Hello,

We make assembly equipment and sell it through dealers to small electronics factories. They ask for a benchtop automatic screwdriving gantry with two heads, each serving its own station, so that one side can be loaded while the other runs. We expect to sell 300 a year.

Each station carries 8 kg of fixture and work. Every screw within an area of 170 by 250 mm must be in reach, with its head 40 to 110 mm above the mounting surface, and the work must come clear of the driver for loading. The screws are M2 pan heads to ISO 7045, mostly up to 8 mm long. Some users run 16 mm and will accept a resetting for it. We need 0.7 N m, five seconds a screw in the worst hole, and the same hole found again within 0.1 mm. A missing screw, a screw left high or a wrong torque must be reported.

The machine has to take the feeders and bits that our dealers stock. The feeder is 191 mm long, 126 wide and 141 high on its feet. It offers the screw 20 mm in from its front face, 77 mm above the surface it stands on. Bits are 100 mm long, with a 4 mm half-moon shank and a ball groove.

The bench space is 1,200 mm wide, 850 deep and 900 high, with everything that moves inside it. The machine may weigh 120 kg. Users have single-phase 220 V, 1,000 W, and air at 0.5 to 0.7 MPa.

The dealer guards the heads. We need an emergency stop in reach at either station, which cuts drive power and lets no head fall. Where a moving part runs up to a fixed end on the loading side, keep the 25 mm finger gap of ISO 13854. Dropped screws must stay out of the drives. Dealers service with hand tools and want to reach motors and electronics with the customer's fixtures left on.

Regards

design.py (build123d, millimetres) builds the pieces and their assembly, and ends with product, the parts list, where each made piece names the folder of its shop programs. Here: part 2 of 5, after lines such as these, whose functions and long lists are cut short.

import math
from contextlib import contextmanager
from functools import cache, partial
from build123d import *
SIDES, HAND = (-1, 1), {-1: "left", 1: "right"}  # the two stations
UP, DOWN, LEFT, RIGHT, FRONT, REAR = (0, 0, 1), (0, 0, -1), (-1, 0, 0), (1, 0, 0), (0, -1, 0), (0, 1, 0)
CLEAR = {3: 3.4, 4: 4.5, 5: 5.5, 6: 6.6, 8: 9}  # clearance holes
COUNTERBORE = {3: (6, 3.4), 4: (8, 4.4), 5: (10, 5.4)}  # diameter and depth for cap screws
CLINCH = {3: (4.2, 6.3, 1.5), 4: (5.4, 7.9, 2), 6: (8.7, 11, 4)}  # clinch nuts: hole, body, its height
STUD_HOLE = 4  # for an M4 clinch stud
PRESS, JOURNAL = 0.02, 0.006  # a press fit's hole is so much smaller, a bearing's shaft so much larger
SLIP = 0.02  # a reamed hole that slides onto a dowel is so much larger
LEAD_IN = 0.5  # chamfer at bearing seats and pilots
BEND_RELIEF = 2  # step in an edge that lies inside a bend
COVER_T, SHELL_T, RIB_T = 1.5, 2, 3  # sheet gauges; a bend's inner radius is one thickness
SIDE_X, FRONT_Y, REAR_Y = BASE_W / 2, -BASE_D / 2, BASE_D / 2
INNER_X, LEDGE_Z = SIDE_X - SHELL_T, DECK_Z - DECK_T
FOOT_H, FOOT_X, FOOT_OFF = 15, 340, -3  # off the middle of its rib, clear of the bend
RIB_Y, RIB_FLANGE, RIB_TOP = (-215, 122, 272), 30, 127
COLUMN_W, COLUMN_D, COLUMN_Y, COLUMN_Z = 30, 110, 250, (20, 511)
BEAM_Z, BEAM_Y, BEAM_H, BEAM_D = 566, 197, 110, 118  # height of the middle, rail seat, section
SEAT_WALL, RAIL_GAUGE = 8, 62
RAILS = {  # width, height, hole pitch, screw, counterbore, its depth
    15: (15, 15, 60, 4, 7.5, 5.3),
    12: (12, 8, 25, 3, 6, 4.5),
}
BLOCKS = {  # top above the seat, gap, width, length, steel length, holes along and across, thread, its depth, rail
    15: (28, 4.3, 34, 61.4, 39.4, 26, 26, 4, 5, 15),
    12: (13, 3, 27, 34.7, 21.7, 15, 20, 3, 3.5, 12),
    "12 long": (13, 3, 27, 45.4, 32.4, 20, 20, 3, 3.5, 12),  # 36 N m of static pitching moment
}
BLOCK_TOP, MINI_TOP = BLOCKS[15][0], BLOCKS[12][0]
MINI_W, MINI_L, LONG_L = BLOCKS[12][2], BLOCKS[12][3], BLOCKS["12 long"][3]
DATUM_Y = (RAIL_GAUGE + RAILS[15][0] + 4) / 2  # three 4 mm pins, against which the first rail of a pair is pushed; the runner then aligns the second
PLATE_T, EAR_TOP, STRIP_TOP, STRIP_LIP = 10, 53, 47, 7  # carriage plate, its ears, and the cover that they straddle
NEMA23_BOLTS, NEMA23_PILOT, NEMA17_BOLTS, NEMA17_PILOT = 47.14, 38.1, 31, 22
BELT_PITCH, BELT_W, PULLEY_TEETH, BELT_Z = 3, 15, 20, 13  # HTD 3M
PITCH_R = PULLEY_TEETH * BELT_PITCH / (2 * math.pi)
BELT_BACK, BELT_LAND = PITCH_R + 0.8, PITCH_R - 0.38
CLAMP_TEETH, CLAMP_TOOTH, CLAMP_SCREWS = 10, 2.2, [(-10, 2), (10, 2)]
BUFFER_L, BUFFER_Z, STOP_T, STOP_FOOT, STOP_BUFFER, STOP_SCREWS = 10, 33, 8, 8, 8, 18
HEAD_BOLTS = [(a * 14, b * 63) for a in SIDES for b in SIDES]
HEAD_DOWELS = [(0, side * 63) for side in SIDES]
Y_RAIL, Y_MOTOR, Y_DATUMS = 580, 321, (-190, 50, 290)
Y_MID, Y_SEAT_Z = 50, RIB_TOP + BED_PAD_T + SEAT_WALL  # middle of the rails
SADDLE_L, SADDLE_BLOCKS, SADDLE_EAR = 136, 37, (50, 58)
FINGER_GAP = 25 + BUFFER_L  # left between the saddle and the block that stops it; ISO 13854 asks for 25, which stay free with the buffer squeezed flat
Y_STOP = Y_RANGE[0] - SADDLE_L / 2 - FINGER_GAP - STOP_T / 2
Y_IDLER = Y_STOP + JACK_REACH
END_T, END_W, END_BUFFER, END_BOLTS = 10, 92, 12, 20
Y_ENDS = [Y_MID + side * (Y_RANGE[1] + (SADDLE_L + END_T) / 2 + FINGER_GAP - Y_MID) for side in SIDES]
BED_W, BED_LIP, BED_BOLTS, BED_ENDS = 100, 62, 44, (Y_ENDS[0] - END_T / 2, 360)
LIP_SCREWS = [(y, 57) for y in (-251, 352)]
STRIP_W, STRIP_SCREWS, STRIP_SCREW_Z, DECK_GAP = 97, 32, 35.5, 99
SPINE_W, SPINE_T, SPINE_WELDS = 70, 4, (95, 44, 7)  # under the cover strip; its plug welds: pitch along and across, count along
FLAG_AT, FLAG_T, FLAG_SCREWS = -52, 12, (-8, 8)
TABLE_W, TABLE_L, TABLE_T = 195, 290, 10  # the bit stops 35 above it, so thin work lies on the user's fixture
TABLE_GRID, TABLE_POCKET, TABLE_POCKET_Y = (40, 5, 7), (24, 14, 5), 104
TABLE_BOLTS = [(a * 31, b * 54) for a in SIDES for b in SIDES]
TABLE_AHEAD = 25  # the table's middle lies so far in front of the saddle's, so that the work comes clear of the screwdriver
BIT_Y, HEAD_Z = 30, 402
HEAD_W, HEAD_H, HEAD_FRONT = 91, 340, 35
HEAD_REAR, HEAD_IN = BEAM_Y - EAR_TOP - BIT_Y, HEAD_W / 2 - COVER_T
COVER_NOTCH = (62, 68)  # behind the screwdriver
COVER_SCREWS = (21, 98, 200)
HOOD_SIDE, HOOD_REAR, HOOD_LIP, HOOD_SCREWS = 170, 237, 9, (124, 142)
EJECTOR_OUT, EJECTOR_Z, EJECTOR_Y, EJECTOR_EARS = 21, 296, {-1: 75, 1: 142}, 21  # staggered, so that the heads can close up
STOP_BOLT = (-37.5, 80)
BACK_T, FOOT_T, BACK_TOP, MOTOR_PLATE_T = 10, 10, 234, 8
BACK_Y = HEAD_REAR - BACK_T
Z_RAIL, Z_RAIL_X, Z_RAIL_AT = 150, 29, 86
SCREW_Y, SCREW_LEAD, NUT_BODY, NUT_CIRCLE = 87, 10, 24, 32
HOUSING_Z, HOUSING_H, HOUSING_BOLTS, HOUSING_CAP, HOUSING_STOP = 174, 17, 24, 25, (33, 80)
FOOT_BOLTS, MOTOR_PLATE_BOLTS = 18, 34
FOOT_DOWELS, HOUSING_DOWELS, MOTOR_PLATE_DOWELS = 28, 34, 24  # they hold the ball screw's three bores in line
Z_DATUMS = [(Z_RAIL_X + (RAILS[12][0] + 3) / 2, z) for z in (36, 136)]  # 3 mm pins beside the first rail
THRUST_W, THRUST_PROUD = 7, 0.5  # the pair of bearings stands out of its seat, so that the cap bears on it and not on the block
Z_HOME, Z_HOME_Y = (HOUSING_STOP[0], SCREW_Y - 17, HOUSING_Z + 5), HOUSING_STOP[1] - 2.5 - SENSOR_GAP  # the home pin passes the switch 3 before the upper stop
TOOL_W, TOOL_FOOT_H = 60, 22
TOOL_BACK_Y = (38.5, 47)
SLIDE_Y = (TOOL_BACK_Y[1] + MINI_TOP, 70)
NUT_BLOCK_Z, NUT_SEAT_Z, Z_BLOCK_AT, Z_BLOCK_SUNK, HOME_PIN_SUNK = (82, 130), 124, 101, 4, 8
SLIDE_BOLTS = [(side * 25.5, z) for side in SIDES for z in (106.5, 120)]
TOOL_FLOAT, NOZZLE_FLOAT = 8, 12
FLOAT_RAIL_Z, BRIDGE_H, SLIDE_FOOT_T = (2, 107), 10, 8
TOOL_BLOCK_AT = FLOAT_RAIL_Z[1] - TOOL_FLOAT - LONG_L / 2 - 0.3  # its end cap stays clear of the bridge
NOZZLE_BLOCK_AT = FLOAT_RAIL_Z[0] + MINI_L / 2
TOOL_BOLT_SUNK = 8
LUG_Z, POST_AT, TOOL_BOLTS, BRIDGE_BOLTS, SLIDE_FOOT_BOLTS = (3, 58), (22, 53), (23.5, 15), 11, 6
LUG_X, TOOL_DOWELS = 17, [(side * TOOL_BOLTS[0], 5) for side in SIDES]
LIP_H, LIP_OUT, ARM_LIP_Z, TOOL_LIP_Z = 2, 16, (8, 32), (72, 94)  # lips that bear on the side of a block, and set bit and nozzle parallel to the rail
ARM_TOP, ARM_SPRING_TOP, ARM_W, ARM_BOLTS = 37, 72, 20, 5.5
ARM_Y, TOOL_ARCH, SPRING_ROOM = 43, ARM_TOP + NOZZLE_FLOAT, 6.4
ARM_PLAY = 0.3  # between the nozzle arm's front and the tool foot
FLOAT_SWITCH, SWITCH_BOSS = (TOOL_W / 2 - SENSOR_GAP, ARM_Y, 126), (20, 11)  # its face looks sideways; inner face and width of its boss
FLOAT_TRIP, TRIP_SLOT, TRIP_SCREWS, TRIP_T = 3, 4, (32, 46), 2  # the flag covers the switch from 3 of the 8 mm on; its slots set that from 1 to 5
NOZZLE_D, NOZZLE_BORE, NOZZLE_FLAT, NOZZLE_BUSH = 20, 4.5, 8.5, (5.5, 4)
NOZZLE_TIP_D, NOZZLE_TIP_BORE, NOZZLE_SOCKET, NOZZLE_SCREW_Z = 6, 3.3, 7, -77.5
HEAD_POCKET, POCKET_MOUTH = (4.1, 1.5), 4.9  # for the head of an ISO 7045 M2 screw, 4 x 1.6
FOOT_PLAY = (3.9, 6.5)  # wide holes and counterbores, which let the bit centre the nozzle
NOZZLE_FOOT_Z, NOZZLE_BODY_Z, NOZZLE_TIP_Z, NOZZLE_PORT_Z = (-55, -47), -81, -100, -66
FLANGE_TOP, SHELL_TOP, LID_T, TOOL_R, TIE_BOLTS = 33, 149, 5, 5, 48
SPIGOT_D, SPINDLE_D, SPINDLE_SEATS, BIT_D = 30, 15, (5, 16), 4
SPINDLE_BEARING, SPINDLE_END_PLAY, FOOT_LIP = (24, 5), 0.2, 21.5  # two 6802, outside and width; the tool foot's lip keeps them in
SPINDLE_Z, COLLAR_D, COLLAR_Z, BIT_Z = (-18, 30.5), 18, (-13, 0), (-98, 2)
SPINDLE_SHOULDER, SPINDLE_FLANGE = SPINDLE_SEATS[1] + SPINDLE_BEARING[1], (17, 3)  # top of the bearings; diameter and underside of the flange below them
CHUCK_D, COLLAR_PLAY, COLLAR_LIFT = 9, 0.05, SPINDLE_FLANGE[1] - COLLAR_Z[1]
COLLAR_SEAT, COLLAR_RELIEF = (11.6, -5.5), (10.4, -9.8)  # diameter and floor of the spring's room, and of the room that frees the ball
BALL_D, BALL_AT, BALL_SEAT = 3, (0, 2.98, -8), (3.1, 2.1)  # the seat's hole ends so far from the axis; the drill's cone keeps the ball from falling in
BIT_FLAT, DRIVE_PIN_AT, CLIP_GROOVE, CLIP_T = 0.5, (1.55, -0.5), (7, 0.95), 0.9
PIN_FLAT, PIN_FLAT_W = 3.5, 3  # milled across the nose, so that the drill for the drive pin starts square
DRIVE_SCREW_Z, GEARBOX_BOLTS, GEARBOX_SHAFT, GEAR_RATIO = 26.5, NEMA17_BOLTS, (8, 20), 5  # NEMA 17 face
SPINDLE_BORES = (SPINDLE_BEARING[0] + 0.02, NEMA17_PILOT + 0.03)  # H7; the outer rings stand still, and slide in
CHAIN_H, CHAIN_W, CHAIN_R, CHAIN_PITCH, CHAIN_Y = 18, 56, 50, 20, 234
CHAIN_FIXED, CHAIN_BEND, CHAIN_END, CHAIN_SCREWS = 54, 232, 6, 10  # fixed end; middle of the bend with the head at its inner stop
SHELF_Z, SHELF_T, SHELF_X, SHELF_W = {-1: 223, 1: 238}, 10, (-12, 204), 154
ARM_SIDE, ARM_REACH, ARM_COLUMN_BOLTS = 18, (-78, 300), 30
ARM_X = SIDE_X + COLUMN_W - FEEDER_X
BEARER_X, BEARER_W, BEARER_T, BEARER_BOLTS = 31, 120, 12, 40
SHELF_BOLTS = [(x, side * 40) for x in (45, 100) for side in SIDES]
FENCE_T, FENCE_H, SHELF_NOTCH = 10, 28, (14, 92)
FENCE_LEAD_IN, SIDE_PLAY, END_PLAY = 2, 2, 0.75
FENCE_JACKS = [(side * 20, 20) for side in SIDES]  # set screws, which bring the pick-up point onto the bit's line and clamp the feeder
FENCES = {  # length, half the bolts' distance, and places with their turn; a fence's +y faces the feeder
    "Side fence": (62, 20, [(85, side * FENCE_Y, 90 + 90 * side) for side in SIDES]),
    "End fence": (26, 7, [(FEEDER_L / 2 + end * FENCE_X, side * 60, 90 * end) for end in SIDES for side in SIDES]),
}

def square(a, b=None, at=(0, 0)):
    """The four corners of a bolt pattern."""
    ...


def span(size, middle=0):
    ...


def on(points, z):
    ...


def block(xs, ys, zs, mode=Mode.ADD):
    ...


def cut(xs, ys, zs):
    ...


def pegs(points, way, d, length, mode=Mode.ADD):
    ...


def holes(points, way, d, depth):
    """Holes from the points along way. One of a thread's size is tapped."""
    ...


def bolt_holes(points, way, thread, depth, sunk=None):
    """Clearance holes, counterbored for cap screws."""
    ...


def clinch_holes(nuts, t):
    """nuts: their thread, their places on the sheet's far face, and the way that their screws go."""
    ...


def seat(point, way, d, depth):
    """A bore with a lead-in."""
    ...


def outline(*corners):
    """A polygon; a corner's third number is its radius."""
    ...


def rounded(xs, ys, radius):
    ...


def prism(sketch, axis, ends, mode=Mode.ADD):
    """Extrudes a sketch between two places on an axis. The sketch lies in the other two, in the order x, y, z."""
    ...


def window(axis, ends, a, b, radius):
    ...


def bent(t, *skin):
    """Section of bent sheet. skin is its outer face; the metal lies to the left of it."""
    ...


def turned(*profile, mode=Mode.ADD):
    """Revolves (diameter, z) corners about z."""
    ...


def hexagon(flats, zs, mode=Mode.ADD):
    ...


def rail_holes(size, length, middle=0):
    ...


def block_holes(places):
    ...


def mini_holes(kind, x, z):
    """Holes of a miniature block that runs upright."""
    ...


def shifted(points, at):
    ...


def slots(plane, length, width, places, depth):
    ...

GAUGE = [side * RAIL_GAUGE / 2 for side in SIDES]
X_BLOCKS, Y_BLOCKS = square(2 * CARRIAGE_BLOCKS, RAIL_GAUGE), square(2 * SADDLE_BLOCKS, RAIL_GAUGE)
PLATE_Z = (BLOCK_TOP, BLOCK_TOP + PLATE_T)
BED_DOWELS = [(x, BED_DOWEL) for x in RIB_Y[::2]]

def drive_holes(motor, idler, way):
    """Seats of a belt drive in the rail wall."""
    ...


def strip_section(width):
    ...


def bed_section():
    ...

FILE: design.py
def make_y_bed():
    with BuildPart() as bed:
        prism(bed_section(), "x", BED_ENDS)
        holes([(x, y, 0) for x in rail_holes(15, Y_RAIL, Y_MID) for y in GAUGE], DOWN, 4, SEAT_WALL)
        drive_holes(Y_MOTOR, Y_IDLER, 1)
        holes([(Y_STOP, side * STOP_SCREWS, 0) for side in SIDES], DOWN, 4, SEAT_WALL)
        holes([(x, DATUM_Y, 0) for x in Y_DATUMS], DOWN, 4 - PRESS, SEAT_WALL)
        holes(on(BED_DOWELS, 0), DOWN, 5 + SLIP, SEAT_WALL)
        holes([(x, side * BED_BOLTS, 0) for x in RIB_Y for side in SIDES], DOWN, CLEAR[5], SEAT_WALL)
        holes([(x, side * END_BOLTS / 2, 0) for x in Y_ENDS for side in SIDES], DOWN, CLEAR[4], SEAT_WALL)
        holes([(x, side * y, LEDGE_Z - Y_SEAT_Z) for x, y in LIP_SCREWS for side in SIDES], DOWN, 4, 6)
    return bed.part


def make_end_block():
    top = STRIP_TOP - COVER_T
    with BuildPart() as end:
        prism(outline((-END_W / 2, 0), (END_W / 2, 0), (END_W / 2, top, 2), (-END_W / 2, top, 2)), "x", span(END_T))
        cut((-END_T / 2, BEND_RELIEF - END_T / 2), span(END_W), (top - BEND_RELIEF, top))  # clears the cover's bend
        holes([(0, side * END_BOLTS / 2, 0) for side in SIDES], UP, 4, 12)
        holes([(END_T / 2, END_BUFFER, BUFFER_Z)], LEFT, 4, END_T)
        holes([(END_T / 2, side * STRIP_SCREWS, STRIP_SCREW_Z) for side in SIDES], LEFT, 3, END_T)
        holes([(0, 0, top)], DOWN, 3, 9)
    return end.part


def make_y_cover():
    """Bent down at the front only: lifted there by 5, it slides out forward under the table."""
    t, front, low = COVER_T, BED_ENDS[0] - COVER_T, LEDGE_Z - Y_SEAT_Z + 0.5
    with BuildPart() as cover:
        prism(strip_section(STRIP_W), "x", (front + 3 * t, REAR_Y))
        prism(bent(t, (REAR_Y, STRIP_TOP), (front, STRIP_TOP), (front, low)), "y", span(STRIP_W - 4 * t - 1))
        holes([(front, side * STRIP_SCREWS, STRIP_SCREW_Z) for side in SIDES], RIGHT, CLEAR[3], t)
        holes([(Y_ENDS[1], 0, STRIP_TOP)], DOWN, CLEAR[3], t)
    return cover.part


def make_cover_end():
    """Closes the slot between the bed and the rear panel, and stays when the cover is drawn out."""
    near, low, top = Y_ENDS[1] + END_T / 2, LEDGE_Z - Y_SEAT_Z + 0.5, STRIP_TOP - STRIP_LIP - 0.5
    with BuildPart() as angle:
        prism(bent(COVER_T, (near, top), (near, low), (REAR_Y, low)), "y", span(STRIP_W))
        holes([(near, side * STRIP_SCREWS, STRIP_SCREW_Z) for side in SIDES], RIGHT, CLEAR[3], COVER_T)
    return angle.part


def make_cover_spine():
    """Plug-welded under the cover strip, which then bears a leaning hand."""
    (along, across, count), top = SPINE_WELDS, STRIP_TOP - COVER_T
    with BuildPart() as spine:
        prism(rounded(span(Y_ENDS[1] - Y_ENDS[0] - END_T - 2, Y_MID), span(SPINE_W), 2), "z", (top - SPINE_T, top))
        with Locations((Y_MID, 0, top)):
            with GridLocations(along, across, count, 2):
                Hole(5)
    return spine.part


def make_saddle():
    """Its ears reach round the cover strip and carry the table."""
    ear_in, ear_out = SADDLE_EAR
    with BuildPart() as saddle:
        prism(rounded(span(SADDLE_L), (-ear_out, ear_out), 2), "z", (BLOCK_TOP, EAR_TOP))
        cut(span(SADDLE_L), (-ear_in, ear_in), (PLATE_Z[1], EAR_TOP))
        bolt_holes(on(block_holes(Y_BLOCKS) + CLAMP_SCREWS, PLATE_Z[1]), DOWN, 4, PLATE_T)
        holes(on(shifted(TABLE_BOLTS, (-TABLE_AHEAD, 0)), EAR_TOP), DOWN, 4, 14)
        holes([(-SADDLE_L / 2, 0, BUFFER_Z)], RIGHT, 4, 9)
        for side in SIDES:
            holes([(FLAG_AT + x, side * ear_out, BUFFER_Z + 4) for x in FLAG_SCREWS], (0, -side, 0), 3, 7)
    return saddle.part


def make_home_flag():
    with BuildPart() as flag:
        prism(rounded(span(30), (BLOCK_TOP - 1 - BUFFER_Z - 4, 6), 1), "y", span(FLAG_T))
        holes([(x, -FLAG_T / 2, 0) for x in FLAG_SCREWS], REAR, CLEAR[3], FLAG_T)
    return flag.part


def make_table():
    pitch, across, along = TABLE_GRID
    deep, wide, sunk = TABLE_POCKET
    with BuildPart() as table:
        prism(rounded(span(TABLE_L), span(TABLE_W), 6), "z", (0, TABLE_T))
        with Locations((0, 0, TABLE_T)):
            with GridLocations(pitch, pitch, along, across):
                Hole(2.5)  # M5 fixture grid
        bolt_holes(on(TABLE_BOLTS, TABLE_T), DOWN, 4, TABLE_T)
        for side in SIDES:  # pockets for the fixture's locators
            window("z", (TABLE_T - sunk, TABLE_T), span(wide, side * TABLE_POCKET_Y), span(2 * deep, TABLE_W / 2), 4.5)
    return table.part


# ================================================================ Head

HEAD_MOUNT = [(x, BEAM_Z - HEAD_Z + z) for x, z in HEAD_BOLTS]
Z_RAIL_HOLES = [(side * Z_RAIL_X, z) for side in SIDES for z in rail_holes(12, Z_RAIL, Z_RAIL_AT)]
Z_BLOCK_HOLES = [p for side in SIDES for p in mini_holes("12 long", side * Z_RAIL_X, Z_BLOCK_AT)]
BACK_MID, HOUSING_MID, MOTOR_PLATE_MID = BACK_Y + BACK_T / 2, HOUSING_Z + HOUSING_H / 2, BACK_TOP + MOTOR_PLATE_T / 2
NUT_HOLES = square(NUT_CIRCLE / math.sqrt(2), at=(0, SCREW_Y))


def make_back_plate():
    with BuildPart() as plate:
        block((-HEAD_IN, HEAD_IN), (BACK_Y, HEAD_REAR), (FOOT_T, BACK_TOP))
        holes([(x, BACK_Y, z) for x, z in Z_RAIL_HOLES], REAR, 3, BACK_T)
        bolt_holes([(x, BACK_Y, z) for x, z in HEAD_MOUNT], REAR, 5, BACK_T)
        holes([(side * HOUSING_BOLTS, BACK_Y, HOUSING_MID) for side in SIDES], REAR, 4, BACK_T)
        holes([(side * FOOT_BOLTS, BACK_MID, FOOT_T) for side in SIDES], UP, 4, 11)
        holes([(side * MOTOR_PLATE_BOLTS, BACK_MID, BACK_TOP) for side in SIDES], DOWN, 4, 12)
        for side in SIDES:
            holes([(side * HEAD_IN, BACK_MID, z) for z in COVER_SCREWS], (-side, 0, 0), 3, 8)
        holes([(x, BACK_Y, BEAM_Z - HEAD_Z + z) for x, z in HEAD_DOWELS], REAR, 4 + SLIP, BACK_T)
        holes([(x, BACK_Y, z) for x, z in Z_DATUMS], REAR, 3 - PRESS, BACK_T)
        holes([(side * HOUSING_DOWELS, BACK_Y, HOUSING_MID) for side in SIDES], REAR, 4 - PRESS, BACK_T)
        holes([(side * FOOT_DOWELS, BACK_MID, FOOT_T) for side in SIDES], UP, 4 - PRESS, 8)
        holes([(side * MOTOR_PLATE_DOWELS, BACK_MID, BACK_TOP) for side in SIDES], DOWN, 4 - PRESS, 8)
    return plate.part


def make_foot_plate():
    with BuildPart() as plate:
        prism(rounded(span(2 * HEAD_IN - 1), (SLIDE_Y[1] + 2, HEAD_REAR), 2), "z", (0, FOOT_T))
        seat((0, SCREW_Y, FOOT_T), DOWN, 19, 7)  # 626 bearing, free to slide
        holes([(0, SCREW_Y, 0)], UP, 12, FOOT_T)
        bolt_holes([(side * FOOT_BOLTS, BACK_MID, 0) for side in SIDES], UP, 4, FOOT_T)
        holes(on([STOP_BOLT], 0), UP, 4, FOOT_T)
        holes([(side * FOOT_DOWELS, BACK_MID, 0) for side in SIDES], UP, 4 + SLIP, FOOT_T)
    return plate.part


def make_bearing_block():
    top = HOUSING_Z + HOUSING_H
    with BuildPart() as housing:
        block(span(80), (SCREW_Y - 17, BACK_Y), (HOUSING_Z, top))
        seat((0, SCREW_Y, top), DOWN, 22, 2 * THRUST_W - THRUST_PROUD)  # a pair of 708 bearings
        holes([(side * HOUSING_DOWELS, BACK_Y, HOUSING_MID) for side in SIDES], FRONT, 4 + SLIP, 8)
        holes([(0, SCREW_Y, top)], DOWN, 18, HOUSING_H)
        holes(on(square(HOUSING_CAP, at=(0, SCREW_Y)), top), DOWN, 3, 9)
        bolt_holes([(side * HOUSING_BOLTS, SCREW_Y - 17, HOUSING_MID) for side in SIDES], REAR, 4, 34)
        holes([(-HOUSING_STOP[0], HOUSING_STOP[1], top)], DOWN, 4, HOUSING_H)
        holes([(*HOUSING_STOP, top)], DOWN, CLEAR[6], HOUSING_H)  # the home pin runs in here
        holes([Z_HOME], REAR, 5, HOUSING_STOP[1] - Z_HOME[1])  # home switch, M5 x 0.5
    return housing.part


def make_bearing_cap():
    with BuildPart() as cap:
        prism(rounded(span(35), span(33), 3), "z", (0, RIB_T))
        holes([(0, 0, 0)], UP, 18.5, RIB_T)
        holes(on(square(HOUSING_CAP), 0), UP, CLEAR[3], RIB_T)
    return cap.part


def make_motor_plate():
    top = BACK_TOP + MOTOR_PLATE_T
    with BuildPart() as plate:
        block((-HEAD_IN, HEAD_IN), (SCREW_Y - 23, HOOD_SCREWS[1] + 8), (BACK_TOP, top))
        seat((0, SCREW_Y, top), DOWN, NEMA17_PILOT + 0.1, MOTOR_PLATE_T)
        bolt_holes(on(square(NEMA17_BOLTS, at=(0, SCREW_Y)), BACK_TOP), UP, 3, MOTOR_PLATE_T)
        holes([(side * MOTOR_PLATE_BOLTS, BACK_MID, top) for side in SIDES], DOWN, CLEAR[4], MOTOR_PLATE_T)
        holes([(side * MOTOR_PLATE_DOWELS, BACK_MID, top) for side in SIDES], DOWN, 4 + SLIP, MOTOR_PLATE_T)
        for side in SIDES:
            holes([(side * HEAD_IN, y, MOTOR_PLATE_MID) for y in HOOD_SCREWS], (-side, 0, 0), 3, 8)
    return plate.part


def make_nut_block():
    front, wing, back = SLIDE_Y[1], BACK_Y - MINI_TOP, BACK_Y - 1.5
    with BuildPart() as nut:
        prism(outline((-42.5, front), (42.5, front), (42.5, wing), (15, wing), (15, back), (-15, back), (-15, wing), (-42.5, wing)), "z", NUT_BLOCK_Z)
        cut(span(41), (front, back), (NUT_SEAT_Z, NUT_BLOCK_Z[1]))
        seat((0, SCREW_Y, NUT_SEAT_Z), DOWN, NUT_BODY + 0.1, 43)
        holes(on(NUT_HOLES, NUT_SEAT_Z), DOWN, 4, 10)
        bolt_holes([(x, front, z) for x, z in Z_BLOCK_HOLES], REAR, 3, wing - front, Z_BLOCK_SUNK)
        holes([(*HOUSING_STOP, NUT_BLOCK_Z[1])], DOWN, 5 - PRESS, HOME_PIN_SUNK + 2)  # reamed for the home pin
        holes([(x, front, z) for x, z in SLIDE_BOLTS], REAR, 4, 12)
    return nut.part


def make_slide_plate():
    front, rear = SLIDE_Y
    with BuildPart() as plate:
        block(span(TOOL_W + 2), SLIDE_Y, (FLOAT_RAIL_Z[0], NUT_BLOCK_Z[1] + 1))
        holes([(0, front, z) for z in rail_holes(12, FLOAT_RAIL_Z[1] - FLOAT_RAIL_Z[0], sum(FLOAT_RAIL_Z) / 2)], REAR, 3, rear - front)
        bolt_holes([(x, front, z) for x, z in SLIDE_BOLTS], REAR, 4, rear - front)
        holes([(side * BRIDGE_BOLTS, front, FLOAT_RAIL_Z[1] + BRIDGE_H / 2) for side in SIDES], REAR, 4, rear - front)
        holes([(side * SLIDE_FOOT_BOLTS, sum(SLIDE_Y) / 2, FLOAT_RAIL_Z[0]) for side in SIDES], UP, 4, 12)
    return plate.part


def make_slide_foot():
    """Lower stop of both floats."""
    low = FLOAT_RAIL_Z[0] - SLIDE_FOOT_T
    with BuildPart() as foot:
        prism(rounded((-14, TOOL_W / 2), (TOOL_BACK_Y[1] + 1, SLIDE_Y[1] + 0.5), 1), "z", (low, FLOAT_RAIL_Z[0]))
        bolt_holes([(side * SLIDE_FOOT_BOLTS, sum(SLIDE_Y) / 2, low) for side in SIDES], UP, 4, SLIDE_FOOT_T)
        holes(on([POST_AT], low), UP, 4, SLIDE_FOOT_T)
    return foot.part


def make_spring_bridge():
    low, front, (half, _, switch_z), (boss_x, boss_w) = FLOAT_RAIL_Z[1], TOOL_BACK_Y[0] - 1, FLOAT_SWITCH, SWITCH_BOSS
    with BuildPart() as bridge:
        block((-half, half), (front, SLIDE_Y[0]), (low, low + BRIDGE_H))
        block((boss_x, half), span(boss_w, ARM_Y), (low, switch_z + boss_w / 2))
        holes([(side * POST_AT[0], POST_AT[1], low) for side in SIDES], UP, 5.5, BRIDGE_H)
        bolt_holes([(side * BRIDGE_BOLTS, front, low + BRIDGE_H / 2) for side in SIDES], REAR, 4, SLIDE_Y[0] - front)
        holes([FLOAT_SWITCH], LEFT, 5, half - boss_x)  # float switch, M5 x 0.5
    return bridge.part


def make_float_flag():
    """Rises with the tool, past the switch's face. With the slide down, its screws stand below the cover."""
    with BuildPart() as flag:
        prism(rounded(span(SWITCH_BOSS[1], ARM_Y), (TRIP_SCREWS[0] - 8, FLOAT_SWITCH[2] - FLOAT_TRIP), 1), "x", (TOOL_W / 2, TOOL_W / 2 + TRIP_T))
        slots(Plane.YZ.offset(TOOL_W / 2), TRIP_SLOT + CLEAR[3], CLEAR[3], [(ARM_Y, z) for z in TRIP_SCREWS], TRIP_T)
    return flag.part


TOOL_BLOCK_HOLES, NOZZLE_BLOCK_HOLES = mini_holes("12 long", 0, TOOL_BLOCK_AT), mini_holes(12, 0, NOZZLE_BLOCK_AT)


def make_tool_back():
    front, rear = TOOL_BACK_Y
    half, top = TOOL_W / 2, FLOAT_RAIL_Z[1] - TOOL_FLOAT
    with BuildPart() as back:
        prism(outline((-half, 0), (-LUG_X, 0), (-LUG_X, TOOL_ARCH, 3.2), (LUG_X, TOOL_ARCH, 3.2), (LUG_X, 0), (half, 0), (half, top), (-half, top)), "y", TOOL_BACK_Y)
        for side in SIDES:  # lugs for the springs
            block((side * LUG_X, side * half), (rear, SLIDE_Y[0] - 1), LUG_Z)
        block((MINI_W / 2, LIP_OUT), (rear, rear + LIP_H), TOOL_LIP_Z)
        holes([(x, front, z) for x, z in TOOL_DOWELS], REAR, 3 - PRESS, 6.5)
        holes([(half, ARM_Y, z) for z in TRIP_SCREWS], LEFT, 3, 8)
        holes([(side * POST_AT[0], POST_AT[1], LUG_Z[1]) for side in SIDES], DOWN, 5 - PRESS, 13)  # reamed for the posts
        window("y", (front + 1, rear), span(SPRING_ROOM), (TOOL_ARCH - 4, ARM_SPRING_TOP), 1.6)  # for the nozzle's spring
        bolt_holes([(x, front, z) for x, z in TOOL_BLOCK_HOLES], REAR, 3, rear - front)
        bolt_holes([(side * TOOL_BOLTS[0], SLIDE_Y[0] - 1, TOOL_BOLTS[1]) for side in SIDES], FRONT, 5, 21, TOOL_BOLT_SUNK)
    return back.part


def make_tool_foot():
    half = TOOL_W / 2
    with BuildPart() as foot:
        prism(outline((-half, -half, TOOL_R), (half, -half, TOOL_R), (half, TOOL_BACK_Y[0]), (-half, TOOL_BACK_Y[0])), "z", (0, TOOL_FOOT_H))
        seat((0, 0, TOOL_FOOT_H), DOWN, SPIGOT_D + 0.1, TOOL_FOOT_H - SPINDLE_SEATS[0] + SPINDLE_END_PLAY)
        holes([(0, 0, 0)], UP, FOOT_LIP, TOOL_FOOT_H)
        holes([(x, TOOL_BACK_Y[0], z) for x, z in TOOL_DOWELS], FRONT, 3 + SLIP, 7)
        bolt_holes(on(square(TIE_BOLTS), 0), UP, 4, TOOL_FOOT_H)
        holes([(side * TOOL_BOLTS[0], TOOL_BACK_Y[0], TOOL_BOLTS[1]) for side in SIDES], FRONT, 5, 10.5)
    return foot.part


def make_nozzle_arm():
    low, half = NOZZLE_FOOT_Z[1], ARM_W / 2
    right = [(half, low), (half, 0, 4.5), (LIP_OUT, 6), (LIP_OUT, ARM_TOP, 2.5)]
    with BuildPart() as arm:
        prism(outline(*right, *[(-c[0], *c[1:]) for c in right[::-1]]), "y", (TOOL_BACK_Y[0] + ARM_PLAY, TOOL_BACK_Y[1]))
        block((MINI_W / 2, LIP_OUT), (TOOL_BACK_Y[1], TOOL_BACK_Y[1] + LIP_H), ARM_LIP_Z)
        bolt_holes([(x, TOOL_BACK_Y[0], z) for x, z in NOZZLE_BLOCK_HOLES], REAR, 3, 9)
        holes([(0, ARM_Y, ARM_TOP)], DOWN, 3 - PRESS, 9)  # reamed for the spring's pin
        holes([(side * ARM_BOLTS, ARM_Y, low) for side in SIDES], UP, 3, 9)
    return arm.part


def make_nozzle_foot():
    half = ARM_W / 2 + 0.5
    with BuildPart() as foot:
        block((-half, half), (0, TOOL_BACK_Y[1] + 1), NOZZLE_FOOT_Z)
        pegs([(0, 0, NOZZLE_FOOT_Z[0])], UP, 2 * half, NOZZLE_FOOT_Z[1] - NOZZLE_FOOT_Z[0])
        seat((0, 0, NOZZLE_FOOT_Z[0]), UP, 10.1, 8)
        for d, depth in zip(FOOT_PLAY, (8, COUNTERBORE[3][1])):
            holes([(side * ARM_BOLTS, ARM_Y, NOZZLE_FOOT_Z[0]) for side in SIDES], UP, d, depth)
    return foot.part


NOZZLE_TOP = NOZZLE_FOOT_Z[1] + 6
NOZZLE_TIP_TOP = NOZZLE_BODY_Z + NOZZLE_SOCKET


def make_nozzle():
    """Body of the suction nozzle. The bit's shank runs in a bush that closes its top; with the tip out, the bit drops through."""
    seat_z, top, low, (bush_d, bush_l) = NOZZLE_FOOT_Z[0], NOZZLE_TOP, NOZZLE_BODY_Z, NOZZLE_BUSH
    with BuildPart() as nozzle:
        turned((NOZZLE_BORE, low), (NOZZLE_D - 1, low), (NOZZLE_D, low + 0.5), (NOZZLE_D, seat_z), (10.8, seat_z), (10, seat_z + 0.4), (10, top - 0.7), (8.6, top), (NOZZLE_BORE, top))
        seat((0, 0, top), DOWN, bush_d, bush_l + 1)
        seat((0, 0, low), UP, NOZZLE_TIP_D, NOZZLE_SOCKET)
        cut(span(NOZZLE_D), (NOZZLE_FLAT, NOZZLE_D), span(12, NOZZLE_PORT_Z))  # the fitting's washer seals on this flat
        holes([(0, NOZZLE_FLAT, NOZZLE_PORT_Z)], FRONT, 5, 5.4)  # M5 vacuum port
        holes([(0, NOZZLE_FLAT, NOZZLE_PORT_Z)], FRONT, 2.5, NOZZLE_FLAT)
        holes([(NOZZLE_D / 2, 0, NOZZLE_SCREW_Z)], LEFT, 3, NOZZLE_D / 2)
    return nozzle.part


def make_nozzle_tip():
    """Changed with the bit to suit the screw. Its pocket sleeves the head, whose dome seals on the bore's edge just under the bit's point."""
    (pocket, deep), d, tip, top = HEAD_POCKET, NOZZLE_TIP_D - SLIP, NOZZLE_TIP_Z, NOZZLE_TIP_TOP
    with BuildPart() as tube:
        turned((POCKET_MOUTH, tip), (d - 0.4, tip), (d, tip + 0.2), (d, top - 0.3), (d - 0.6, top), (NOZZLE_TIP_BORE, top),
               (NOZZLE_TIP_BORE, tip + deep), (pocket, tip + deep), (pocket, tip + (POCKET_MOUTH - pocket) / 2))
    return tube.part


# Each ejector sits on the side that faces the other head: the left one on the cover, the right one on the hood
EJECTOR_NUTS = {side: [(3, [(-side * HEAD_IN, EJECTOR_Y[side] + k * EJECTOR_EARS, EJECTOR_Z) for k in SIDES], (side, 0, 0))] for side in SIDES}
LIP_NUTS = [(3, [(HEAD_IN - COVER_T, y, HEAD_H - HOOD_LIP) for y in HOOD_SCREWS], LEFT)]
COVER_NUTS, HOOD_NUTS = {-1: EJECTOR_NUTS[-1], 1: []}, {-1: LIP_NUTS, 1: LIP_NUTS + EJECTOR_NUTS[1]}


def ejector_port(station):
    holes([(-station * HEAD_W / 2, EJECTOR_Y[station], EJECTOR_Z)], (station, 0, 0), 16, COVER_T)


def head_cover(station):
    t, half = COVER_T, HEAD_W / 2
    flat = half - 2 * t
    with BuildPart() as cover:
        prism(bent(t, (-half, HEAD_REAR), (-half, HEAD_FRONT), (half, HEAD_FRONT), (half, HEAD_REAR)), "z", (0, HEAD_H - 3 * t))
        for side in SIDES:
            block((side * HEAD_IN, side * half), (HEAD_FRONT + 3 * t, HEAD_REAR), (HEAD_H - 3 * t, HEAD_H))
            holes([(side * half, BACK_MID, z) for z in COVER_SCREWS], (-side, 0, 0), CLEAR[3], t)
        prism(bent(t, (HEAD_REAR, HEAD_H), (HEAD_FRONT, HEAD_H), (HEAD_FRONT, HEAD_H - 4 * t)), "x", (-flat + 0.5, flat - 0.5))
        block(span(2 * HEAD_IN - 1.4), (HEAD_FRONT + 3 * t, HEAD_REAR), (HEAD_H - t, HEAD_H))
        window("y", span(2 * t, HEAD_FRONT + t / 2), span(COVER_NOTCH[0]), span(2 * COVER_NOTCH[1]), 3)
        clinch_holes(COVER_NUTS[station], t)
        if station < 0:
            ejector_port(station)
    return cover.part


def make_left_head_cover():
    return head_cover(-1)


def make_right_head_cover():
    return head_cover(1)


def head_hood(station):
    """Covers the wiring, and carries the moving end of the cable chain."""
    t, half, front = COVER_T, HEAD_W / 2, HEAD_REAR + 0.5
    with BuildPart() as hood:
        prism(bent(t, (HEAD_IN, HEAD_H - 2 * HOOD_LIP), (HEAD_IN, HEAD_H), (-half, HEAD_H), (-half, BACK_TOP - 2)), "y", (front, HOOD_SIDE))
        prism(bent(t, (HOOD_REAR, HEAD_H - 60), (HOOD_REAR, HEAD_H), (front, HEAD_H)), "x", span(HEAD_W - 10))
        holes([(0, CHAIN_Y - BIT_Y + side * CHAIN_SCREWS, HEAD_H) for side in SIDES], DOWN, CLEAR[3], t)
        holes([(-half, y, MOTOR_PLATE_MID) for y in HOOD_SCREWS], RIGHT, CLEAR[3], t)
        clinch_holes(HOOD_NUTS[station], t)
        if station > 0:
            ejector_port(station)
    return hood.part


def make_left_head_hood():
    return head_hood(-1)


def make_right_head_hood():
    return head_hood(1)


def make_hood_side():
    """Screwed on, because the brake can't close so deep a channel."""
    with BuildPart() as side:
        prism(rounded((HEAD_REAR + 0.5, HOOD_SIDE), (BACK_TOP - 2, HEAD_H), 1), "x", (HEAD_IN, HEAD_W / 2))
        holes([(HEAD_IN, y, z) for y in HOOD_SCREWS for z in (MOTOR_PLATE_MID, HEAD_H - HOOD_LIP)], RIGHT, CLEAR[3], COVER_T)
    return side.part


# ================================================================ Screwdriver


def make_nose_flange():
    low = SPINDLE_SEATS[0]
    with BuildPart() as flange:
        prism(rounded(span(TOOL_W), span(TOOL_W), TOOL_R), "z", (TOOL_FOOT_H, FLANGE_TOP))
        pegs([(0, 0, low)], UP, SPIGOT_D, TOOL_FOOT_H - low)
        seat((0, 0, FLANGE_TOP), DOWN, SPINDLE_BORES[1], FLANGE_TOP - low)  # for the gearbox's pilot
        seat((0, 0, low), UP, SPINDLE_BORES[0], SPINDLE_SHOULDER - low)  # its shoulder takes the thrust
        holes(on(square(TIE_BOLTS), FLANGE_TOP), DOWN, CLEAR[4], FLANGE_TOP - TOOL_FOOT_H)
        bolt_holes(on(square(GEARBOX_BOLTS), TOOL_FOOT_H), UP, 3, FLANGE_TOP - TOOL_FOOT_H)
        holes([(0, TOOL_W / 2, DRIVE_SCREW_Z)], FRONT, CLEAR[4], TOOL_W / 2)  # the spindle's set screw goes in here
    return flange.part


def shell_section():
    corner = [(TOOL_W / 2 - 3, 13.5), (13.5, TOOL_W / 2 - 3)]  # the corners are left full for the screws
    room = [(a * x, b * y, 1) for a, b in ((1, 1), (-1, 1), (-1, -1), (1, -1)) for x, y in corner[:: a * b]]
    return rounded(span(TOOL_W), span(TOOL_W), TOOL_R) - outline(*room)


def make_tool_shell():
    with BuildPart() as shell:
        prism(shell_section(), "z", (FLANGE_TOP, SHELL_TOP))
        holes(on(square(TIE_BOLTS), FLANGE_TOP), UP, 4, 15)
        holes(on(square(TIE_BOLTS), SHELL_TOP), DOWN, 3, 10)
    return shell.part

def make_tool_lid():
    with BuildPart() as lid:
        prism(rounded(span(TOOL_W), span(TOOL_W), TOOL_R), "z", (0, LID_T))
        holes([(0, 0, 0)], UP, 16.2, LID_T)  # for the socket, M16 x 1
        holes(on(square(TIE_BOLTS), 0), UP, CLEAR[3], LID_T)
        holes(on(square(TIE_BOLTS), LID_T), DOWN, 6.5, 2)
    return lid.part


CHUCK_NOSE, CLIP_Z = CHUCK_D - COLLAR_PLAY, COLLAR_Z[0] - CLIP_T
CHUCK_PROFILE = [(CHUCK_NOSE - 1, SPINDLE_Z[0]), (CHUCK_NOSE, SPINDLE_Z[0] + 0.5), (CHUCK_NOSE, SPINDLE_FLANGE[1]), SPINDLE_FLANGE]
JOURNAL_PROFILE = [(SPINDLE_D - 1.2, SPINDLE_Z[1]), (SPINDLE_D - 0.2, SPINDLE_Z[1] - 0.5), (SPINDLE_D - 0.2, SPINDLE_SHOULDER + 1), (SPINDLE_D + JOURNAL, SPINDLE_SHOULDER + 0.5),
                   (SPINDLE_D + JOURNAL, SPINDLE_SEATS[0]), (SPINDLE_FLANGE[0], SPINDLE_SEATS[0])]
BIT_SOCKET, SHAFT_SOCKET = BIT_D + 0.03, (GEARBOX_SHAFT[0] + 0.02, FLANGE_TOP - GEARBOX_SHAFT[1] - 1)  # diameters, and the floor under the gearbox's shaft
DRILL_CONE = math.tan(math.radians(31))  # of a 118 degree point


def make_spindle():
    (low, top), (ball_hole, ball_floor) = SPINDLE_Z, BALL_SEAT
    with BuildPart() as spindle:
        turned((0, low), *CHUCK_PROFILE, *JOURNAL_PROFILE[::-1], (0, top))
        turned((CLIP_GROOVE[0], CLIP_Z), (CHUCK_D, CLIP_Z), (CHUCK_D, CLIP_Z + CLIP_GROOVE[1]), (CLIP_GROOVE[0], CLIP_Z + CLIP_GROOVE[1]), mode=Mode.SUBTRACT)
        seat((0, 0, low), UP, BIT_SOCKET, BIT_Z[1] - low)
        seat((0, 0, top), DOWN, SHAFT_SOCKET[0], top - SHAFT_SOCKET[1])
        holes([(0, SPINDLE_D / 2, DRIVE_SCREW_Z)], FRONT, 4, SPINDLE_D / 2)
        cut(span(CHUCK_D), (PIN_FLAT, CHUCK_D), span(PIN_FLAT_W, DRIVE_PIN_AT[1]))
        holes([(DRIVE_PIN_AT[0], PIN_FLAT, DRIVE_PIN_AT[1])], FRONT, 2 - PRESS, CHUCK_D)  # the pin lies along the bit's flat, and drives it
        holes([(0, ball_floor, BALL_AT[2])], REAR, ball_hole, CHUCK_D)
        with Locations(Plane((0, ball_floor, BALL_AT[2]), z_dir=FRONT)):
            Cone(ball_hole / 2, 0, ball_hole / 2 * DRILL_CONE, align=(Align.CENTER, Align.CENTER, Align.MIN), mode=Mode.SUBTRACT)
    return spindle.part


SPACER_Z = SPINDLE_SEATS[0] + SPINDLE_BEARING[1]
SPACERS = {  # between the inner rings, and between the outer ones: bore, outside, length. The outer one is short, so that nothing preloads the balls
    "Spindle spacer": (SPINDLE_D + 0.5, 17.8, SPINDLE_SEATS[1] - SPACER_Z),
    "Bearing spacer": (SPINDLE_BEARING[0] - 2.5, SPINDLE_BEARING[0] - 0.1, SPINDLE_SEATS[1] - SPACER_Z - 0.1),
}


def spacer(bore, outside, length):
    with BuildPart() as ring:
        turned((bore, 0), (outside, 0), (outside, length), (bore, length))
    return ring.part


def make_spindle_spacer():
    return spacer(*SPACERS["Spindle spacer"])


def make_bearing_spacer():
    return spacer(*SPACERS["Bearing spacer"])


def make_spindle_collar():
    """Sleeve of the chuck. Its spring keeps its bore over the ball; pushed up, it frees the ball and so the bit."""
    (low, top), (relief, relief_z) = COLLAR_Z, COLLAR_RELIEF
    with BuildPart() as collar:
        turned((relief, low), (COLLAR_D - 1, low), (COLLAR_D, low + 0.5), (COLLAR_D, top - 0.5), (COLLAR_D - 1, top), (COLLAR_SEAT[0], top), COLLAR_SEAT,
               (CHUCK_D, COLLAR_SEAT[1]), (CHUCK_D, relief_z + (relief - CHUCK_D) / 2 * DRILL_CONE), COLLAR_RELIEF)
    return collar.part


SPRINGS = {  # wire, outside, active coils, free length, fitted length
    "Tool spring": (0.9, 8, 22, 59, FLOAT_RAIL_Z[1] - LUG_Z[1]),
    "Collar spring": (0.7, 11.2, 3, 14, SPINDLE_FLANGE[1] - COLLAR_SEAT[1]),
    "Nozzle spring": (0.5, 5.5, 24, 47, ARM_SPRING_TOP - ARM_TOP),
}


def spring(wire, outside, coils, free, fitted):
    with BuildPart() as coil:
        turned((outside - 2 * wire, 0), (outside, 0), (outside, fitted), (outside - 2 * wire, fitted))
    return coil.part


def make_tool_spring():
    return spring(*SPRINGS["Tool spring"])


def make_collar_spring():
    return spring(*SPRINGS["Collar spring"])


def make_nozzle_spring():
    return spring(*SPRINGS["Nozzle spring"])


# ================================================================ Feeder shelves


def make_feeder_arm():
    with BuildPart() as arm:
        block(span(ARM_SIDE), ARM_REACH, span(ARM_SIDE))
        holes([(ARM_SIDE / 2, COLUMN_Y + side * ARM_COLUMN_BOLTS, 0) for side in SIDES], LEFT, CLEAR[6], ARM_SIDE)
        holes([(ARM_SIDE / 2, BIT_Y + side * BEARER_BOLTS, (ARM_SIDE - BEARER_T) / 2) for side in SIDES], LEFT, CLEAR[5], ARM_SIDE)
    return arm.part


def make_bearer():
    with BuildPart() as bearer:
        block((BEARER_X, ARM_X), span(BEARER_W), (-BEARER_T, 0))
        holes(on(SHELF_BOLTS, 0), DOWN, 5, BEARER_T)
        holes([(ARM_X, side * BEARER_BOLTS, -BEARER_T / 2) for side in SIDES], LEFT, 5, 16)
    return bearer.part


FENCE_HOLES = [(x, y + side * bolts) if turn % 180 else (x + side * bolts, y) for _, bolts, places in FENCES.values() for x, y, turn in places for side in SIDES]


def make_shelf():
    with BuildPart() as shelf:
        prism(rounded(SHELF_X, span(SHELF_W), 3), "z", (0, SHELF_T))
        window("z", (0, SHELF_T), span(2 * SHELF_NOTCH[0], SHELF_X[0]), span(SHELF_NOTCH[1]), 5)
        bolt_holes(on(SHELF_BOLTS, SHELF_T), DOWN, 5, SHELF_T)
        bolt_holes(on(FENCE_HOLES, 0), UP, 4, SHELF_T)
    return shelf.part


def fence(length, bolts, jacks=()):
    half, face = length / 2, FENCE_T / 2
    with BuildPart() as stop:
        prism(outline((-half, 0), (half, 0), (half, FENCE_H, 3), (-half, FENCE_H, 3)), "y", span(FENCE_T))
        prism(outline((face - FENCE_LEAD_IN, FENCE_H), (face, FENCE_H - FENCE_LEAD_IN), (face, FENCE_H)), "x", span(length), Mode.SUBTRACT)
        holes([(side * bolts, 0, 0) for side in SIDES], UP, 4, 11)
        for x, z in jacks:
            holes([(x, face, z)], FRONT, 4, FENCE_T)
    return stop.part


def make_side_fence():
    return fence(*FENCES["Side fence"][:2], FENCE_JACKS)


def make_end_fence():
    return fence(*FENCES["End fence"][:2])


# ================================================================ Bought parts

PITCHES = {3: 0.5, 4: 0.7, 5: 0.8, 6: 1, 8: 1.25}
SCREW_HEADS = {  # standard, and by thread: head diameter, head height, key
    "Cap": ("ISO4762", {3: (5.5, 3, 2.5), 4: (7, 4, 3), 5: (8.5, 5, 4), 6: (10, 6, 5), 8: (13, 8, 6)}),
    "Button": ("ISO7380", {3: (5.7, 1.65, 2), 4: (7.6, 2.2, 2.5), 5: (9.5, 2.75, 3), 6: (10.5, 3.3, 4)}),
    "Set": ("ISO4026", {3: (3, 0, 1.5), 4: (4, 0, 2)}),
}


def make_screw(kind, d, length):
    head, high, key = SCREW_HEADS[kind][1][d]
    with BuildPart() as screw:
        shank = [(0, -length), (0.77 * d, -length), (d, 0.12 * d - length), (d, 0)]
        if kind == "Button":
            rim, crown = (head / 2, 0.15 * high), (0.65 * key, high)
            with BuildSketch(Plane.XZ):
                with BuildLine():
                    Polyline(crown, (0, high), *[(x / 2, z) for x, z in shank], (head / 2, 0), rim)
                    RadiusArc(crown, rim, 0.6 * head)
                make_face()
            revolve(axis=Axis.Z)
        else:
            turned(*shank, *([(head, 0), (head, 0.9 * high), (0.9 * head, high)] if high else []), (0, high))
        hexagon(key, (high - (0.55 * high or 1.5), high), Mode.SUBTRACT)
    return screw.part


def make_nut(d, flats, high):
    with BuildPart() as nut:
        hexagon(flats, (0, high))
        holes([(0, 0, 0)], UP, d, high)
    return nut.part


def make_jack_bolt():
    with BuildPart() as bolt:
        turned((0, -30), (3.1, -30), (4, -29.5), (4, 0), (0, 0))
        hexagon(7, (0, 2.8))
    return bolt.part


TOOTHED_WASHER = (8, 0.6)


def make_earthing_screw():
    """Its captive toothed washer lies on z = 0."""
    d, t = TOOTHED_WASHER
    with BuildPart() as screw:
        with Locations((0, 0, t)):
            add(make_screw("Button", 4, 10))
        pegs([(0, 0, 0)], UP, d, t)
    return screw.part


def make_earth_nut():
    with BuildPart() as nut:
        hexagon(7, (0, 3.2))
        turned((0, 3.2), (6.6, 3.2), (6.6, 4.4), (5.6, 5), (0, 5))
        holes([(0, 0, 0)], UP, 4, 5)
    return nut.part


def make_clip():
    with BuildPart() as clip:
        turned((CLIP_GROOVE[0], 0), (14, 0), (14, CLIP_T), (CLIP_GROOVE[0], CLIP_T))
        cut((0, 7), span(6.1), (0, CLIP_T))
    return clip.part


def make_ball():
    with BuildPart() as ball:
        Sphere(BALL_D / 2)
    return ball.part


def make_clinch_nut(d):
    shank, body, high = CLINCH[d]
    with BuildPart() as nut:
        turned((d, -0.9), (shank, -0.9), (shank, 0), (body, 0), (body, high), (d, high))
    return nut.part


def make_earth_stud():
    with BuildPart() as stud:
        turned((0, 0), (STUD_HOLE, 0), (STUD_HOLE, 9.5), (3.1, 10), (0, 10))
    return stud.part


def make_lock_nut():
    with BuildPart() as nut:
        pegs([(0, 0, 0)], UP, 11.6, 1.5)  # the nose bears on the inner ring alone
        hexagon(14, (1.5, 6.5))
        holes([(0, 0, 0)], UP, 8, 6.5)
        holes([(0, 7, 4)], FRONT, 1.5, 1.5)  # socket of its set screw
    return nut.part


def make_ring(bore, outside, width):
    with BuildPart() as ring:
        turned((bore, 0), (outside, 0), (outside, width), (bore, width))
    return ring.part


def make_pin(d, length):
    with BuildPart() as pin:
        turned((0, 0), (0.8 * d, 0), (d, 0.1 * d), (d, length - 0.1 * d), (0.8 * d, length), (0, length))
    return pin.part


DECK_POST, BUFFER_POST = LEDGE_Z - RIB_TOP, FINGER_GAP - BUFFER_L


def make_post(high):
    with BuildPart() as post:
        hexagon(7, (0, high))
        pegs([(0, 0, 0)], DOWN, 4, 6)
        holes([(0, 0, high)], DOWN, 4, 9)
    return post.part


def make_foot():
    with BuildPart() as foot:
        turned((6.4, 0), (40, 0), (34, -FOOT_H), (13, -FOOT_H), (13, -5), (6.4, -5))
    return foot.part


def make_buffer():
    with BuildPart() as buffer:
        turned((0, -6), (4, -6), (4, 0), (10, 0), (10, BUFFER_L - 1), (8, BUFFER_L), (0, BUFFER_L))
    return buffer.part


SENSOR_L = 25


def make_sensor():
    """Its face is at z = 0 and looks along +z."""
    with BuildPart() as sensor:
        pegs([(0, 0, 0)], DOWN, 5, SENSOR_L)
    return sensor.part


def make_grommet(bore, hole, wall):
    with BuildPart() as grommet:
        turned((bore, 2), (hole + 4, 2), (hole + 4, 0), (hole, 0), (hole, -wall), (hole + 1.5, -wall), (hole, -wall - 2), (bore, -wall - 2))
    return grommet.part


def make_duct_grommet(size, radius, depth):
    """Lines a duct, and is squeezed 0.15 a side in it. Its flange lies on z = 0."""
    section = lambda more: rounded(span(size[0] + 2 * more), span(size[1] + 2 * more), radius + more)
    with BuildPart() as grommet:
        prism(section(0.15), "z", (-depth, 0))
        prism(section(2), "z", (0, 2))
        prism(section(-1.2), "z", (-depth, 2), Mode.SUBTRACT)
    return grommet.part


def rail_section(size, play=0.0):
    w, h = RAILS[size][0] / 2 + play, RAILS[size][1]
    half = [(w, -play), (w, 0.45 * h), (w - 0.12 * size, 0.58 * h), (w - 0.12 * size, 0.68 * h), (w, 0.8 * h), (w, h + play)]
    return outline(*half, *[(-y, z) for y, z in half[::-1]])


def make_rail(size, length):
    high, thread, head, sunk = RAILS[size][1], *RAILS[size][3:]
    with BuildPart() as rail:
        prism(rail_section(size), "x", span(length))
        places = [(x, 0, high) for x in rail_holes(size, length)]
        holes(places, DOWN, thread + 0.5, high)
        holes(places, DOWN, head, sunk)
    return rail.part


def make_block(kind):
    top, gap, width, length, steel, along, across, thread, depth, size = BLOCKS[kind]
    with BuildPart() as carriage:
        block(span(steel), span(width), (gap, top))
        block(span(length), span(width - 1), (gap, top - 0.6))  # end caps with their wipers
        prism(rail_section(size, 0.05), "x", span(length), Mode.SUBTRACT)
        holes(on(square(along, across), top), DOWN, thread, depth)
    return carriage.part


def motor_section(side, corner):
    a, b = side / 2, side / 2 - corner
    return outline((a, -b), (a, b), (b, a), (-b, a), (-a, b), (-a, -b), (-b, -a), (b, -a))


def pilot(d, high):
    turned((0, 0), (d, 0), (d, high - math.copysign(LEAD_IN, high)), (d - 2 * LEAD_IN, high), (0, high))


def nema23_length(zs):
    prism(motor_section(56.4, 4), "z", zs)
    for x, y in square(NEMA23_BOLTS):
        window("z", zs, span(19.2, x + math.copysign(4.8, x)), span(19.2, y + math.copysign(4.8, y)), 4.8)


AXIS_MOTOR_L, Z_MOTOR_L = 74, 92


def make_axis_motor():
    with BuildPart() as motor:
        nema23_length((-56, -5))
        prism(motor_section(56.4, 4), "z", (-5, 0))
        pilot(NEMA23_PILOT, 1.6)
        holes(on(square(NEMA23_BOLTS), 0), DOWN, 5.1, 5)
        holes([(0, 0, 1.6)], DOWN, 8.06, 52)
    return motor.part


def make_axis_encoder():
    with BuildPart() as encoder:
        nema23_length((-AXIS_MOTOR_L, -56))
    return encoder.part


def motor_shaft(d, length, flat, inside):
    with BuildPart() as shaft:
        turned((0, -inside), (d, -inside), (d, length - 0.5), (d - 1, length), (0, length))
        cut(span(d), (d / 2 - 0.5, d), (length - flat, length))
    return shaft.part


def make_z_motor():
    with BuildPart() as motor:
        prism(motor_section(42, 4), "z", (-52, 0))
        pilot(NEMA17_PILOT, 2)
        holes(on(square(NEMA17_BOLTS), 0), DOWN, 3, 4.5)
        holes([(0, 0, 2)], DOWN, 5.06, 50)
    return motor.part


def make_z_brake():
    with BuildPart() as brake:
        pegs([(0, 0, -52)], DOWN, 40, 24)
    return brake.part


def make_z_encoder():
    with BuildPart() as encoder:
        prism(motor_section(42, 6), "z", (-Z_MOTOR_L, -76))
    return encoder.part


def toothed_wheel(middle):
    """Teeth and flanges of a pulley."""
    prism(outline(*[(r * math.cos(a), r * math.sin(a)) for k in range(PULLEY_TEETH) for r, off in ((BELT_LAND, -1.15), (BELT_LAND - 1.25, -0.6), (BELT_LAND - 1.25, 0.6), (BELT_LAND, 1.15))
                    for a in [(k + 0.5) * BELT_PITCH / PITCH_R + off / BELT_LAND]]), "z", span(BELT_W + 2, middle))
    for side in SIDES:
        pegs([(0, 0, middle + side * (BELT_W / 2 + 1))], (0, 0, side), 23, 1)


def make_pulley():
    with BuildPart() as pulley:
        toothed_wheel(BELT_Z)
        pegs([(0, 0, -3.5)], UP, 16, 7)
        holes([(0, 0, -3.5)], UP, 8, 26)
        holes([(0, 0, 0)], REAR, 4, 8)
    return pulley.part


def make_idler():
    with BuildPart() as idler:
        toothed_wheel(BELT_Z)
        holes([(0, 0, 0)], UP, 8.06, 26)
    return idler.part


def make_belt(centres):
    """The idler is at the origin, the motor at x = centres."""

    def along(s, radius):
        half = centres + math.pi * PITCH_R
        turn, s = (1, s) if s < half else (-1, s - half)
        angle = max(s - centres, 0) / PITCH_R
        return centres / 2 + turn * (min(s, centres) - centres / 2 + radius * math.sin(angle)), turn * radius * math.cos(angle)

    tooth = ((-1, BELT_LAND), (-0.45, BELT_LAND - 1.05), (0.45, BELT_LAND - 1.05), (1, BELT_LAND))
    teeth = [(*along((k + 0.5) * BELT_PITCH + s, radius), 0) for k in range(round(2 * centres / BELT_PITCH) + PULLEY_TEETH) for s, radius in tooth]
    with BuildSketch() as back:
        with Locations((centres / 2, 0)):
            SlotCenterToCenter(centres, 2 * BELT_BACK)
    with BuildPart() as belt:
        prism(Face(back.wire(), [Wire.make_polygon(teeth)]), "z", span(BELT_W, BELT_Z))
    return belt.part


LOCK_NUT_Z, COUPLING_Z = HOUSING_Z + HOUSING_H + THRUST_PROUD, 203
SCREW_TOP = LOCK_NUT_Z - 2 * THRUST_W  # shoulder under the fixed bearings


def make_ball_screw():
    with BuildPart() as screw:
        turned((0, 3.5), (5, 3.5), (6 + JOURNAL, 4), (6 + JOURNAL, FOOT_T), (11, FOOT_T), (12, FOOT_T + 0.5), (12, SCREW_TOP - 0.5), (11, SCREW_TOP),
               (8, SCREW_TOP), (8, LOCK_NUT_Z + 8), (6, LOCK_NUT_Z + 8), (6, COUPLING_Z + 10.5), (5, COUPLING_Z + 11), (0, COUPLING_Z + 11))
    return screw.part


def make_ball_nut():
    with BuildPart() as nut:
        pegs([(0, 0, 0)], UP, 40, 10)
        block(span(40), span(30), (0, 10), Mode.INTERSECT)
        pegs([(0, 0, 0)], DOWN, NUT_BODY, 30)
        holes([(0, 0, 10)], DOWN, 12.4, 40)
        holes(on(square(NUT_CIRCLE / math.sqrt(2)), 10), DOWN, CLEAR[4], 10)
    return nut.part


def make_coupling():
    with BuildPart() as coupling:
        turned((6, 0), (19, 0), (19, 8), (16, 8), (16, 17), (19, 17), (19, 25), (5, 25), (5, 13), (6, 13))
        for z in (0, 17):  # clamping slits and their screws' sockets
            cut(span(0.8), (-10, 0), (z, z + 8))
            holes([(10, -6, z + 4)], LEFT, 4.5, 6)
    return coupling.part


GEARBOX_L, SERVO_L, SERVO_ENCODER_L = 32, 50, 12


def make_gearbox():
    with BuildPart() as case:
        prism(motor_section(42, 4), "z", (0, GEARBOX_L))
        pilot(NEMA17_PILOT, -2)
        holes([(0, 0, GEARBOX_L)], DOWN, 30.4, GEARBOX_L - 10)
        holes([(0, 0, -2)], UP, GEARBOX_SHAFT[0] + 0.06, 12)
        holes(on(square(GEARBOX_BOLTS), 0), UP, 3, 6)
    return case.part


def make_planet_carrier():
    d, length = GEARBOX_SHAFT
    with BuildPart() as carrier:
        turned((0, -length), (d - 1, -length), (d, 0.5 - length), (d, 10.1), (29, 10.1), (29, 16), (0, 16))
        cut(span(d), (d / 2 - 0.5, d), (-length, -3))
        with Locations((0, 0, 22)):
            with PolarLocations(9.4, 3):
                Cylinder(5.6, 12)
    return carrier.part


def make_servo_stator():
    with BuildPart() as stator:
        prism(motor_section(42, 4), "z", (0, SERVO_L))
        holes([(0, 0, 0)], UP, 5.06, SERVO_L)
        holes([(0, 0, 7)], UP, 21, SERVO_L - 14)
    return stator.part


def make_servo_rotor():
    with BuildPart() as rotor:
        turned((0, -15.5), (7.4, -15.5), (7.4, -3), (5, -3), (5, 7.1), (20, 7.1), (20, SERVO_L - 7.1), (5, SERVO_L - 7.1), (5, SERVO_L - 0.5), (0, SERVO_L - 0.5))
    return rotor.part


def make_servo_encoder():
    with BuildPart() as encoder:
        pegs([(0, 0, 0)], UP, 38, SERVO_ENCODER_L)
    return encoder.part


def make_bit():
    tip, top = BIT_Z
    groove = [(d, BALL_AT[2] + z) for d, z in ((BIT_D, -1.2), (2.9, -0.5), (2.9, 0.5), (BIT_D, 1.2))]
    with BuildPart() as bit:
        turned((0, tip), (0.6, tip), (2.6, tip + 2), (2.6, -58), (BIT_D, -56), *groove, (BIT_D, top - 0.3), (BIT_D - 0.6, top), (0, top))
        cut((BIT_FLAT, BIT_D), span(BIT_D), (top - 5, top))
        for x, y in square(2.6):  # flutes of the cross
            cut(span(2, x), span(2, y), (tip, tip + 3.5))
    return bit.part


def make_tool_socket():
    with BuildPart() as socket:
        turned((0, -11), (16, -11), (16, 0), (19, 0), (19, 2), (15, 2), (15, 10), (12, 10), (12, 3), (0, 3))
    return socket.part


def make_plug_ring():
    with BuildPart() as ring:
        turned((15, 4), (18, 4), (18, 13), (16, 14), (12, 14), (12, 10), (15, 10))
    return ring.part


PLUG_L = 71


def make_tool_plug():
    with BuildPart() as plug:
        turned((0, 3), (12, 3), (12, 14), (16, 14), (16, 24), (15, 25), (15, 43), (12.5, 44), (10, PLUG_L), (0, PLUG_L))
        for z in (18, 28):  # grip ribs
            pegs([(0, 0, z)], UP, 17, 2)
    return plug.part


def make_nozzle_fitting():
    """Its stem points to -z; the tube leaves along +z."""
    with BuildPart() as fitting:
        turned((2, -4), (5, -4), (5, 0), (8, 0), (8, 11), (9.5, 11), (9.5, 13), (4, 13), (4, 3), (2, 3))
    return fitting.part


def make_ejector():
    """Its clip's foot lies on z = 0; the exhaust points to +x."""
    with BuildPart() as ejector:
        block(span(2 * EJECTOR_EARS + 8), span(18), (0, 2))
        for side in SIDES:
            block(span(12), span(2, side * 8), (0, EJECTOR_OUT))
        pegs([(-14, 0, EJECTOR_OUT)], RIGHT, 20, 28)
        for side in SIDES:  # spanner flats on the filter's cap
            cut((7, 14), span(2, side * 10), span(20, EJECTOR_OUT))
            cut((7, 14), span(20), span(2, EJECTOR_OUT + side * 10))
        pegs([(-17, 0, EJECTOR_OUT)], RIGHT, 11, 34)
        pegs([(0, 0, EJECTOR_OUT)], DOWN, 8, EJECTOR_OUT + 7)
        for side in SIDES:
            holes([(side * 17, 0, EJECTOR_OUT)], (-side, 0, 0), 4, 9)
        holes([(0, 0, -7)], UP, 4, 9)
        holes([(side * EJECTOR_EARS, 0, 0) for side in SIDES], UP, CLEAR[3], 2)
    return ejector.part
